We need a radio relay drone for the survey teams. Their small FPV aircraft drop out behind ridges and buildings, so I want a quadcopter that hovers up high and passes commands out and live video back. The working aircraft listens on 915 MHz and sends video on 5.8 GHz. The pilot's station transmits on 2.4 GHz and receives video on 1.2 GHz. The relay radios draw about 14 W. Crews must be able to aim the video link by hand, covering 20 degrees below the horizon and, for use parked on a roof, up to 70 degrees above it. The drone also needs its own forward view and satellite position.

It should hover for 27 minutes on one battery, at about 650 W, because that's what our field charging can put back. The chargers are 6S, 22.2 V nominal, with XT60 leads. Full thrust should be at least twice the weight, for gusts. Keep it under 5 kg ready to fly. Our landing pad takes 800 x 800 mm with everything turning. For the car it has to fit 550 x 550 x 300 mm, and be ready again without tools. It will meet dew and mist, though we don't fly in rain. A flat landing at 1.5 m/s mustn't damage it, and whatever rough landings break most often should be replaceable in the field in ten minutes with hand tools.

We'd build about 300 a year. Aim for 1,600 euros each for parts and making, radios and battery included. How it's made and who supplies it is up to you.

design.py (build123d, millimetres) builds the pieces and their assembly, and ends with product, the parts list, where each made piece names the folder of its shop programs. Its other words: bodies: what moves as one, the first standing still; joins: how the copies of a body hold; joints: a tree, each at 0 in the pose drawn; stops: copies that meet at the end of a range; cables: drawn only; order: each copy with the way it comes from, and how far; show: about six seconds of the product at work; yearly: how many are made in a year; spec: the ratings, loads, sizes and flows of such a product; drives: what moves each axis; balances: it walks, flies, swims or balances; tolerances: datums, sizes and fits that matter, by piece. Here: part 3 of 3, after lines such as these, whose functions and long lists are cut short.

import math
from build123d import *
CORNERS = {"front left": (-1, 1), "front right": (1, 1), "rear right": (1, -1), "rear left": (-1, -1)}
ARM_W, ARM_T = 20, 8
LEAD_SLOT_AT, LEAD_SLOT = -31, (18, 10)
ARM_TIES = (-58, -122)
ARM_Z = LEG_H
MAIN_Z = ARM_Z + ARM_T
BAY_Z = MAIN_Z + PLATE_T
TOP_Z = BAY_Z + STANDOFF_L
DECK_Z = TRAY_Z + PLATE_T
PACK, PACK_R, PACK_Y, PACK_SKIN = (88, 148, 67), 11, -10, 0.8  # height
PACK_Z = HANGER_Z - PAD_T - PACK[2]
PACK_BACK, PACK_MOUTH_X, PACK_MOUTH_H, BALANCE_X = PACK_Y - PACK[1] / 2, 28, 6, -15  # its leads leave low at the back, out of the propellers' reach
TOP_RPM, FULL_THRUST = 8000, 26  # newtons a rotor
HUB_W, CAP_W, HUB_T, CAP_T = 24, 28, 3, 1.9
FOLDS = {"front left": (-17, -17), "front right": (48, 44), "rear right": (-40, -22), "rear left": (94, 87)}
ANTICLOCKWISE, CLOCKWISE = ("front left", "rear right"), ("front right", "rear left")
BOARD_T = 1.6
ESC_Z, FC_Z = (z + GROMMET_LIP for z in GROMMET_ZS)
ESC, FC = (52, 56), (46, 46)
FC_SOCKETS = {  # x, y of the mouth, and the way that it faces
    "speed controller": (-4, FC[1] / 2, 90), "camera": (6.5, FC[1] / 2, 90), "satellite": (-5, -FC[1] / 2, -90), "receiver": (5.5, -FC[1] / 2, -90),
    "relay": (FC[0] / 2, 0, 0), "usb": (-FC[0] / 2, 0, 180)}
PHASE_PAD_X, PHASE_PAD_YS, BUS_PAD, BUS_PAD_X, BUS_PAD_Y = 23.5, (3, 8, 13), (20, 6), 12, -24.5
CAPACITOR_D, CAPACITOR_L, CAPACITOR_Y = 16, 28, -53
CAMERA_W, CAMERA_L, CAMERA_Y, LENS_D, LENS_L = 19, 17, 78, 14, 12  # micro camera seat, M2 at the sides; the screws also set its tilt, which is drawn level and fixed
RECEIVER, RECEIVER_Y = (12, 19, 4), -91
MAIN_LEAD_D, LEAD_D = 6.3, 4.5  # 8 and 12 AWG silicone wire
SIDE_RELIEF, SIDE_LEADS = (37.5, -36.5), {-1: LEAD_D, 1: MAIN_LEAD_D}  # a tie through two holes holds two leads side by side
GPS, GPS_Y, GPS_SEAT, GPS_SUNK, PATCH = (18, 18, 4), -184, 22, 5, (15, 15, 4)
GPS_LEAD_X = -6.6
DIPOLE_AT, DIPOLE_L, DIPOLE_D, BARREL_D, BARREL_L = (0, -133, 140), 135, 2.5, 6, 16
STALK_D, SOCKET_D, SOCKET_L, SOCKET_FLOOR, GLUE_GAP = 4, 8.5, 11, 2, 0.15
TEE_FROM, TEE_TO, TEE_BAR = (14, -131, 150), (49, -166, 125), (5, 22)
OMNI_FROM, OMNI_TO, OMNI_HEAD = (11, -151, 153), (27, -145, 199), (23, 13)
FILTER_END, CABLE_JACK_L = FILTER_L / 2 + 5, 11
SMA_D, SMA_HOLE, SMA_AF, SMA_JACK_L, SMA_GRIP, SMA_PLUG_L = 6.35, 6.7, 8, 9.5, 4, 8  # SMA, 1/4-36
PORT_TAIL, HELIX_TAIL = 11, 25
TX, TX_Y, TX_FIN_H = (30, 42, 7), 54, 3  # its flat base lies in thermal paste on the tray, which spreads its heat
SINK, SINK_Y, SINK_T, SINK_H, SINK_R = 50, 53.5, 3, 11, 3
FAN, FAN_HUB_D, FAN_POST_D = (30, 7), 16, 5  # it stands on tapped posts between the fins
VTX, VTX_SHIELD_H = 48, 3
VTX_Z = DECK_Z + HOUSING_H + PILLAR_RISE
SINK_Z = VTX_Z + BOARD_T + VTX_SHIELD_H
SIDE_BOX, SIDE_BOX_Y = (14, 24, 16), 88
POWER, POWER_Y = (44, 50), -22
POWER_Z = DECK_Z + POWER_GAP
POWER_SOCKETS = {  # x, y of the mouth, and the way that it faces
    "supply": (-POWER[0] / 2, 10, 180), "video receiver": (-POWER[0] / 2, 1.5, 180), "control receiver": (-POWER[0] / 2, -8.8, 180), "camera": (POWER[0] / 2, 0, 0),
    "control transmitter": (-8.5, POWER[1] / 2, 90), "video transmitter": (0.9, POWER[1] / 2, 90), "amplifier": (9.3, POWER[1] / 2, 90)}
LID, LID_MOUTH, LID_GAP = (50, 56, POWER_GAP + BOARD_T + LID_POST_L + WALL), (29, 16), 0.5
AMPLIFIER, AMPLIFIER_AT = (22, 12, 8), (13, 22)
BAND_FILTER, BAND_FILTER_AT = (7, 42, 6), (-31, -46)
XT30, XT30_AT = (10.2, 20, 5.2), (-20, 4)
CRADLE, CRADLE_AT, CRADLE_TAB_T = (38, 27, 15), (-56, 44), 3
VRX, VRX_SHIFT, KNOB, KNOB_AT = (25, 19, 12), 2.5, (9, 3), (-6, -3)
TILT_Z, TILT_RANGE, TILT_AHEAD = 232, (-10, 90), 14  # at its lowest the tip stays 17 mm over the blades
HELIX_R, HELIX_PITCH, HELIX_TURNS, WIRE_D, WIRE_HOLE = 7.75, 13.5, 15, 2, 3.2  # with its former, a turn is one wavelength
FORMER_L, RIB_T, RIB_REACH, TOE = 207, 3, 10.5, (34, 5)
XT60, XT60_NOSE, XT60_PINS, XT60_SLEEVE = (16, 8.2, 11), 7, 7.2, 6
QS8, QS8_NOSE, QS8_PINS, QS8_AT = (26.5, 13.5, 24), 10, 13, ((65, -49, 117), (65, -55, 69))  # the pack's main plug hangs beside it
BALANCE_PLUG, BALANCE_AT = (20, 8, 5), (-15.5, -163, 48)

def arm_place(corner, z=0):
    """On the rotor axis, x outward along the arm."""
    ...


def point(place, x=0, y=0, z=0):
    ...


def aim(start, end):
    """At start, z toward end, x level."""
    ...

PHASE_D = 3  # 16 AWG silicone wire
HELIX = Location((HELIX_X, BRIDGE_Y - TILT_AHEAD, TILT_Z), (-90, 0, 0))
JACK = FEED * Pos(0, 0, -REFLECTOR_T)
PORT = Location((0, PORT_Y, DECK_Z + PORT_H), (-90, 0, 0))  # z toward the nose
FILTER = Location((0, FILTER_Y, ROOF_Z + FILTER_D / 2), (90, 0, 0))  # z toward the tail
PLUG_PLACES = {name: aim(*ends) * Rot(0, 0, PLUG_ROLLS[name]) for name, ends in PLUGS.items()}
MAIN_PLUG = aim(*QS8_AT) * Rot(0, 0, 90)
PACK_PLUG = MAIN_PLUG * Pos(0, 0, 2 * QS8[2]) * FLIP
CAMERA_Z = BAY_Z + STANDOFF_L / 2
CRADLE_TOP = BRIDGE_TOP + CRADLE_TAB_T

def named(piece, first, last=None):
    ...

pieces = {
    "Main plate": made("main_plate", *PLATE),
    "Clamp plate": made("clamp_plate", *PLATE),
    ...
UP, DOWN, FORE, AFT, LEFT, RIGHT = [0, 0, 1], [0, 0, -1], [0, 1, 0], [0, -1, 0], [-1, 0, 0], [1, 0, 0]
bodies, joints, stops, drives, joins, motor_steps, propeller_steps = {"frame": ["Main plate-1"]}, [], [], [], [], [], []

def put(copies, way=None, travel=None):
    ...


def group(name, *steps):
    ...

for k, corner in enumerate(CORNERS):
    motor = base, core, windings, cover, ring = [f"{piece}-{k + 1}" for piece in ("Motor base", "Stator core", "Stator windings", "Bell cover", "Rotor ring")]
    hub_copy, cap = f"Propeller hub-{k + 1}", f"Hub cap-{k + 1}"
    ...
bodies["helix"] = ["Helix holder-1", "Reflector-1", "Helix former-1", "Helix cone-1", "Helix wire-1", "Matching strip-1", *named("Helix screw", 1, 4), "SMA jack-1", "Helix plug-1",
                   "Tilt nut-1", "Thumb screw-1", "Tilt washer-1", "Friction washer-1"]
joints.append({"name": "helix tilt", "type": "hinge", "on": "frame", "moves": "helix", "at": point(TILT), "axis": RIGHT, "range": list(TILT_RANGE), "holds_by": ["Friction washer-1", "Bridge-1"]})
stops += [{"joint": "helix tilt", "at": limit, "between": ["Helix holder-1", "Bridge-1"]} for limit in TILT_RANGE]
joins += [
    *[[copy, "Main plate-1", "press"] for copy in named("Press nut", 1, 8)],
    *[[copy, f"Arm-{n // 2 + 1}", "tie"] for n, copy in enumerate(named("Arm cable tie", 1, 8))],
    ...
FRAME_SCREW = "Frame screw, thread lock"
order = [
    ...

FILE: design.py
    group("relay", put(["Relay tray-1"]), put(named("Power board spacer", 1, 4), UP, 10), put(["Relay power board-1"], UP, 10),
          put(named("Power board screw, thread lock", 1, 4), DOWN, 20), put(named("Cover post", 1, 4), UP, 10),
          put(["Control transmitter-1"], UP, 10), put(named(FRAME_SCREW, 13, 16), DOWN, 15),
          put(["@housing"], UP, 25), put(named("Short screw", 3, 6), DOWN, 15), put(["Video transmitter-1"], UP, 10), put(["Heat sink-1"], UP, 10),
          put(named("Middle screw", 1, 4), UP, 25), put(["Fan-1"], UP, 10), put(named("Fan screw, thread lock", 1, 4), UP, 15),
          put(["Video amplifier-1", "Control filter-1"], UP, 45),
          put(["Bridge-1"], UP, 50), put(named("Short screw", 7, 10), DOWN, 15),
          put(["Receiver cradle-1"], UP, 20), put(named("Short screw", 11, 12), UP, 15), put(["Video receiver-1"], UP, 20)),
    put(named("Tray spacer", 1, 4), UP, 20), put(["@relay"], UP, 40), put(named("Tray screw, thread lock", 1, 4), UP, 45),
    # The looms are plugged into the power board before its cover goes on
    put(["Board cover-1"], UP, 25), put(named("Cover screw, thread lock", 1, 2), UP, 10), put(["Relay supply plug-1"], UP, 10),
    group("helix", put(["Helix former-1"]), {**put(["Helix wire-1"], FORE, FORMER_L), "lead": HELIX_PITCH, "at": point(HELIX)},
          group("feed", put(["Reflector-1"]), put(["SMA jack-1"], AFT, 15), put(["Matching strip-1"], FORE, 5)), put(["@feed"], AFT, 15), put(["Helix cone-1"], FORE, FORMER_L + 5),
          group("holder", put(["Helix holder-1"]), put(["Tilt nut-1"], RIGHT, 10)), put(["@holder"], AFT, 40),
          put(named("Helix screw", 1, 4), AFT, 15), put(["Helix plug-1"], AFT, 15)),
    put(["Friction washer-1"], RIGHT, 10), put(["@helix"], RIGHT, 15), put(["Tilt washer-1"], LEFT, 10), put(["Thumb screw-1"], LEFT, 20),
    put(["Battery-1", "Battery cells-1"], DOWN, 20), {"put": named("Battery strap", 1, 2), "in_place": "threaded"},
    *[put([f"Power plug-{n}", f"Plug sleeve-{n}"], AFT, 20) for n in (2, 3)], put(["Balance plug-1"], AFT, 20),
    put(["Battery plug-1"], (Vector(QS8_AT[1]) - Vector(QS8_AT[0])).normalized(), 20),
    *propeller_steps,
]

# Supply rails and what they feed
#   22.2 V, 29 A in hover and 105 A at the peak, capped at 110 A by the flight controller: battery (140 A), QS8 pair (110 A, the only disconnect), 8 AWG leads, speed controller.
#     The three XT60s are sockets with shrouded contacts: an outlet off the speed controller's pads, and the pack's own leads for charging and for a second pack.
#     Each motor: one 80 A channel of the speed controller, three 16 AWG wires under its arm. No brakes or encoders; it is commutated by back EMF.
#   22.2 V, 0.2 A: speed controller's loom, fuse, flight controller. The same loom carries the four throttle signals and the current sense.
#   5 V, 0.5 A from the flight controller's converter: camera, flight receiver, satellite receiver, each on its own loom. The radio link disarms the drives.
#   3.3 V, 0.2 A on the flight controller: processor, gyro, barometer, on-screen display. The motors sound the beacon.
#   22.2 V, 0.8 A: XT30, fuse, relay power board.
#   12 V, 1.1 A from the power board: control transmitter, and video transmitter with its fan.
#   5 V, 0.4 A from the power board: relay control receiver, video receiver, video amplifier.
#   On each board every socket differs from the others in series or number of ways, so no loom fits a wrong one.
RED, DARK, PALE, BLUE = "#a8262e rubber", "black rubber", "#d8d2c6 plastic", "#4468b8 plastic"
CORE_WIRE_D, THIN_COAX_D, COAX_D, PIGTAIL_D = 0.8, 1.8, 2.4, 1.2
PAD_TOP = ESC_Z + BOARD_T + 0.5
FC_PLUG_Z, POWER_PLUG_Z = FC_Z + BOARD_T + 1.5, POWER_Z + BOARD_T + 2.4


def cable(d, finish, *points, start=None, end=None, moving=0):
    """A smooth run through the points, and straight through those given as an Axis; the first few may ride on the helix."""
    places = [p.position if isinstance(p, Axis) else Vector(p) for p in points]
    legs = [(b - a).normalized() for a, b in zip(places, places[1:])]
    ways = [Vector(start or legs[0]), *(a + b for a, b in zip(legs, legs[1:])), Vector(end or legs[-1])]
    ways = [p.direction if isinstance(p, Axis) else way for p, way in zip(points, ways)]
    return {"d": d, "finish": finish, "through": [["helix" if n < moving else "frame", [round(v, 2) for v in p], [round(v, 3) for v in w.normalized()]]
                                                  for n, (p, w) in enumerate(zip(places, ways))]}


def loom(signals, *points, start, end, colour=PALE):
    """Supply, ground and signal cores that lie side by side."""
    places, colours = [Vector(p) for p in points], [RED, DARK, *[colour] * signals]
    ways = [Vector(start), *(b - a for a, b in zip(places, places[2:])), Vector(end)]
    sides = [Vector(-way.Y, way.X).normalized() if abs(way.X) + abs(way.Y) else Vector(1, 0) for way in ways]
    return [cable(CORE_WIRE_D, finish, *[p + side * CORE_WIRE_D * (n - (len(colours) - 1) / 2) for p, side in zip(places, sides)], start=start, end=end) for n, finish in enumerate(colours)]


def phase_wire(corner, n):
    sx, sy = CORNERS[corner]
    place, side, across = arm_place(corner), -sx * sy, (n - 1) * (PHASE_D + 0.1)
    under, pad_y = ARM_Z - PHASE_D / 2 - 0.15, PHASE_PAD_YS[2 - n]
    along = [(-13, 0, MAIN_Z + 4), (-21, 0, MAIN_Z + 2.4), (LEAD_SLOT_AT, 0, ARM_Z + ARM_T / 2), (-41, 0, under - 0.6), (ARM_TIES[0], 0, under), (ARM_TIES[1], 0, under),
             (-148, 12, under - 1.3), (-166, 15.6, ARM_Z + 2.6), (-186, 16, ARM_Z + 4)]
    return cable(PHASE_D, DARK, *[point(place, x, side * (y + across), z) for x, y, z in along],
                 (sx * (47 + 3 * n), sy * (36 - 2 * n), ARM_Z + 5), (sx * (45 + 2 * n), sy * (pad_y + 7), BAY_Z + 1.5), (sx * 36, sy * pad_y, PAD_TOP + 0.8),
                 (sx * PHASE_PAD_X, sy * pad_y, PAD_TOP + PHASE_D / 2), end=(-sx, 0, 0))


def cup(place, x, z=0):
    return Axis.Z.located(place * Pos(x, 0, z))


def power_lead(plug, pole, *way, start=None):
    """To one solder cup of an XT60; pole 1 is plus, on the plug's square side."""
    return cable(LEAD_D, RED if pole > 0 else DARK, *way, *[cup(PLUG_PLACES[plug], -pole * XT60_PINS / 2, z) for z in (-XT60_SLEEVE, 0)], start=start)


def main_lead(place, pole, *way, start=None):
    """To one solder cup of the QS8 pair."""
    return cable(MAIN_LEAD_D, RED if pole > 0 else DARK, *way, cup(place, -pole * QS8_PINS / 2), start=start)


def bus_pad(x, d):
    return x, BUS_PAD_Y, PAD_TOP + d / 2


def side_relief(side, n):
    return Axis((side * SIDE_RELIEF[0], SIDE_RELIEF[1] + (0.5 - n) * SIDE_LEADS[side], BAY_Z + SIDE_LEADS[side] / 2), (side, 0, 0))


def pack_mouth(side, n):
    return side * PACK_MOUTH_X + (n - 0.5) * LEAD_D, PACK_BACK, PACK_Z + PACK_MOUTH_H


def socket(board, name):
    """The mouth of a board's socket."""
    x, y, _ = (FC_SOCKETS if board == "flight" else POWER_SOCKETS)[name]
    return (x, y, FC_PLUG_Z) if board == "flight" else (x, POWER_Y + y, POWER_PLUG_Z)


BAND_FILTER_ENDS = [(BAND_FILTER_AT[0], BAND_FILTER_AT[1] + side * BAND_FILTER[1] / 2, DECK_Z + BAND_FILTER[2] / 2) for side in (1, -1)]
AMPLIFIER_PORTS = [(AMPLIFIER_AT[0] + side * 7, AMPLIFIER_AT[1], DECK_Z + AMPLIFIER[2]) for side in (-1, 1)]
XT30_Z, SIDE_BOX_BACK, VRX_Z = DECK_Z + LID[2] + XT30[2] / 2, SIDE_BOX_Y - SIDE_BOX[1] / 2, CRADLE_TOP - VRX[2]
cables = [
    *[phase_wire(corner, n) for corner in CORNERS for n in range(3)],
    main_lead(MAIN_PLUG, 1, bus_pad(12, MAIN_LEAD_D), side_relief(1, 0), start=(4, -4, 1)),
    main_lead(MAIN_PLUG, -1, bus_pad(-8, MAIN_LEAD_D), (13, -35, 145), side_relief(1, 1), start=(3, -2, 0)),
    *[main_lead(PACK_PLUG, pole, (PACK[0] / 2 - 2, QS8_AT[1][1] - 2 + pole * QS8_PINS / 2, PACK_Z + PACK_MOUTH_H), start=RIGHT) for pole in (1, -1)],
    power_lead("left", 1, bus_pad(6.5, LEAD_D), (-6, -33, 149), (-20, -38, 143), side_relief(-1, 1), start=(-3, -3, 1)),
    power_lead("left", -1, bus_pad(-16, LEAD_D), side_relief(-1, 0), start=(-3, -4, 1)),
    power_lead("rear left", 1, pack_mouth(-1, 0), (-34, -132, 42), start=AFT),
    power_lead("rear left", -1, pack_mouth(-1, 1), (-29.5, -132, 41), start=AFT),
    power_lead("rear right", 1, pack_mouth(1, 1), (42, -131, 45), start=AFT),
    power_lead("rear right", -1, pack_mouth(1, 0), (36, -131, 45), start=AFT),
    *[cable(1, colour, (pole * 3, BUS_PAD_Y - 2, PAD_TOP + 0.5), (pole * 3.7, CAPACITOR_Y + CAPACITOR_L / 2, BAY_Z + CAPACITOR_D / 2)) for pole, colour in ((1, RED), (-1, DARK))],
    *[cable(1.5, DARK, (BALANCE_X + 1.55 * n, PACK_BACK, PACK_Z + PACK_MOUTH_H), (BALANCE_X - 3 + 1.6 * n, -120, 49), (BALANCE_AT[0] - 2 + 1.7 * n, -142, 50),
            (BALANCE_AT[0] + 2.5 * n, BALANCE_AT[1] + BALANCE_PLUG[1] / 2, BALANCE_AT[2] + BALANCE_PLUG[2] / 2), start=AFT, end=AFT) for n in range(-3, 4)],
    *loom(6, (0, ESC[1] / 2 - 0.3, ESC_Z + BOARD_T + 1.5), (-2, 34, 149), socket("flight", "speed controller"), start=FORE, end=AFT),
    *loom(1, socket("flight", "camera"), (4, 48, 153), (0, CAMERA_Y - CAMERA_L / 2, CAMERA_Z), start=FORE, end=FORE),
    *loom(2, socket("flight", "receiver"), (10, -45, 162), (9, -66, 154), (2, RECEIVER_Y + RECEIVER[1] / 2, BAY_Z + 2.5), start=AFT, end=(0, -2, -1)),
    *loom(4, socket("flight", "satellite"), (-7, -29, 160), (-9, -30, 168), (-11, -37, 172), (-11.5, -68, 171), (-12.5, -84, 171), (-18, -116, 172), (-16, -145, 168), (-10, -165, 163.5),
          (GPS_LEAD_X, GPS_Y + GPS[1] / 2, TOP_Z - 3), start=AFT, end=AFT, colour="#a9c4dc plastic"),
    cable(PIGTAIL_D, DARK, (2, RECEIVER_Y - RECEIVER[1] / 2, BAY_Z + 2), (1, -110, 145), (2, -119, 152), (8, -125.5, 153), point(aim(TEE_FROM, TEE_TO), z=SOCKET_FLOOR), start=AFT, end=Vector(TEE_TO) - Vector(TEE_FROM)),
    *loom(1, socket("flight", "relay"), (33, -4, 162), (35, -17, 183), socket("power", "camera"), start=RIGHT, end=LEFT),
    *[cable(1.5, colour, (pole * 20.5, BUS_PAD_Y - 1, PAD_TOP + 0.8), (pole * 12 - 3, -31, 156), (pole * 2 - 8, -22, 167), (pole * 2 - 10, -2, 174), (pole * 2 - 13, 15, 178),
            (pole * 2.5 - 17, 23, 193), (XT30_AT[0] + pole * 2.5, XT30_AT[1] + XT30[1] / 2, XT30_Z), start=(0, -1, 1), end=AFT) for pole, colour in ((1, RED), (-1, DARK))],
    *[cable(1.5, colour, (XT30_AT[0] + pole * 2.5, XT30_AT[1] - XT30[1] / 2, XT30_Z), (-27, -15 - pole, 206), (-37, -16 - pole, 200), tuple(Vector(socket("power", "supply")) - (0, pole, 0)), start=AFT, end=RIGHT)
      for pole, colour in ((1, RED), (-1, DARK))],
    *loom(1, socket("power", "control transmitter"), (-7, 18, 190), (-5, TX_Y - TX[1] / 2, DECK_Z + TX[2] / 2), start=FORE, end=FORE),
    *loom(1, socket("power", "video transmitter"), (-3, 14, 196), (-7, 21, 204), (-8, SINK_Y - VTX / 2, VTX_Z + 1), start=FORE, end=FORE),
    *[cable(CORE_WIRE_D, colour, (5 + pole * 0.5, SINK_Y - FAN[0] / 2, SINK_Z + SINK_H + 2), (5 + pole * 0.5, 29.5, 220), (5 + pole * 0.5, 24, 211.5),
            (5 + pole * 0.5, SINK_Y - VTX / 2, VTX_Z + 1), start=AFT, end=FORE) for pole, colour in ((1, RED), (-1, DARK))],  # the fan shares the video transmitter's supply
    *loom(0, socket("power", "amplifier"), (AMPLIFIER_AT[0], AMPLIFIER_AT[1] - AMPLIFIER[1] / 2, DECK_Z + AMPLIFIER[2] / 2), start=FORE, end=FORE),
    *loom(1, (-49, CRADLE_AT[1], VRX_Z), (-48, 41, 224), (-49, 26, 204), (-46, 0, 194), (-36, -18, 193), socket("power", "video receiver"), start=DOWN, end=RIGHT),
    *loom(2, (-37, SIDE_BOX_BACK, 189), (-39, 50, 186), (-42, 15, 185), (-42, -12, 189), (-35, -28, 193), socket("power", "control receiver"), start=AFT, end=RIGHT),
    cable(PIGTAIL_D, PALE, point(PORT, z=-SMA_JACK_L - PORT_TAIL), (-2, 58, 195), (-14, 46, 195), (-25, 54, 190), (-23, 63, 186), (-TX[0] / 2, 66, DECK_Z + TX[2] / 2), start=AFT, end=RIGHT),
    cable(COAX_D, PALE, point(JACK, z=-SMA_JACK_L - HELIX_TAIL), (84, -54, 218), (62, -56, 210), (39, -42, 207), (12, -4, 207), (6, 12, 206), AMPLIFIER_PORTS[0], start=AFT, end=DOWN, moving=1),
    cable(COAX_D, PALE, AMPLIFIER_PORTS[1], (16, 11, 208), (4, -11, 211), (-10, -27, 211), (-26, -32, 210), (-45, -21, 211), (-57, 1, 214), (-59, 27, 220), (-57, 42, 229), (-57, CRADLE_AT[1], VRX_Z), start=UP, end=UP),
    cable(THIN_COAX_D, PALE, (-13, SINK_Y - VTX / 2, VTX_Z + 1), (-12, 20, 197), (-9, 18, 184), (-6, 8, 175), (-2, -20, 175), point(FILTER, z=-FILTER_END - CABLE_JACK_L), start=(0, -2, -1), end=AFT),
    cable(COAX_D, "#4a3fa0 plastic", point(FILTER, z=FILTER_END + CABLE_JACK_L), (-8, -119, 176), (-22, -127, 170), (-29, -138, 153), (-21, -141, 143),
          (-BARREL_L / 2, DIPOLE_AT[1] - 2, DIPOLE_AT[2] + 1.5), start=AFT, end=(2, 1, 0)),
    cable(THIN_COAX_D, PALE, (-42, SIDE_BOX_BACK, 190), (-43, 50, 187), (-45, 15, 184), (-36, -12, 184), BAND_FILTER_ENDS[0], start=AFT, end=AFT),
    cable(COAX_D, BLUE, BAND_FILTER_ENDS[1], (-30, -84, 183), (-24, -108, 171), (-21, -128, 156), (-10, -147, 147), (3, -153, 143), point(aim(OMNI_FROM, OMNI_TO), z=SOCKET_FLOOR),
          start=AFT, end=Vector(OMNI_TO) - Vector(OMNI_FROM)),
]

OPEN = {f"{c} blade {n + 1}": -fold for c in CORNERS for n, fold in enumerate(FOLDS[c])}


def spun(turns):
    return {f"{c} rotor": 360 * turns * (1 if c in ANTICLOCKWISE else -1) for c in CORNERS}


product = {
    "name": "FPV relay quadcopter drone",
    "yearly": 300,
    "pieces": pieces,
    "bodies": bodies,
    "joins": joins,
    "joints": joints,
    "stops": stops,
    "drives": drives,
    "tolerances": {"Propeller hub": {"general": "ISO 2768-fK", "features": [{"at": [0, 0, HUB_T / 2], "size": "H7"}]}},  # centres on the motor's pilot
    "balances": True,
    "cables": cables,
    "order": order,
    "show": [{"move": {"helix tilt": 60}, "seconds": 1}, {"move": {"helix tilt": TILT_RANGE[0]}, "seconds": 0.7},
             {"move": {**OPEN, **spun(1)}, "seconds": 1.5}, {"move": spun(7), "seconds": 3, "steady": True}],
    "spec": {"grams": 4000,  # an estimate
             "volts": 22.2, "watts": 650, "run_hours": 0.45, "use": "outdoor", "rpm": TOP_RPM,
             "loads": [{"on": copy, "newtons": FULL_THRUST, "way": UP} for copy in named("Motor base", 1, 4)]},
}
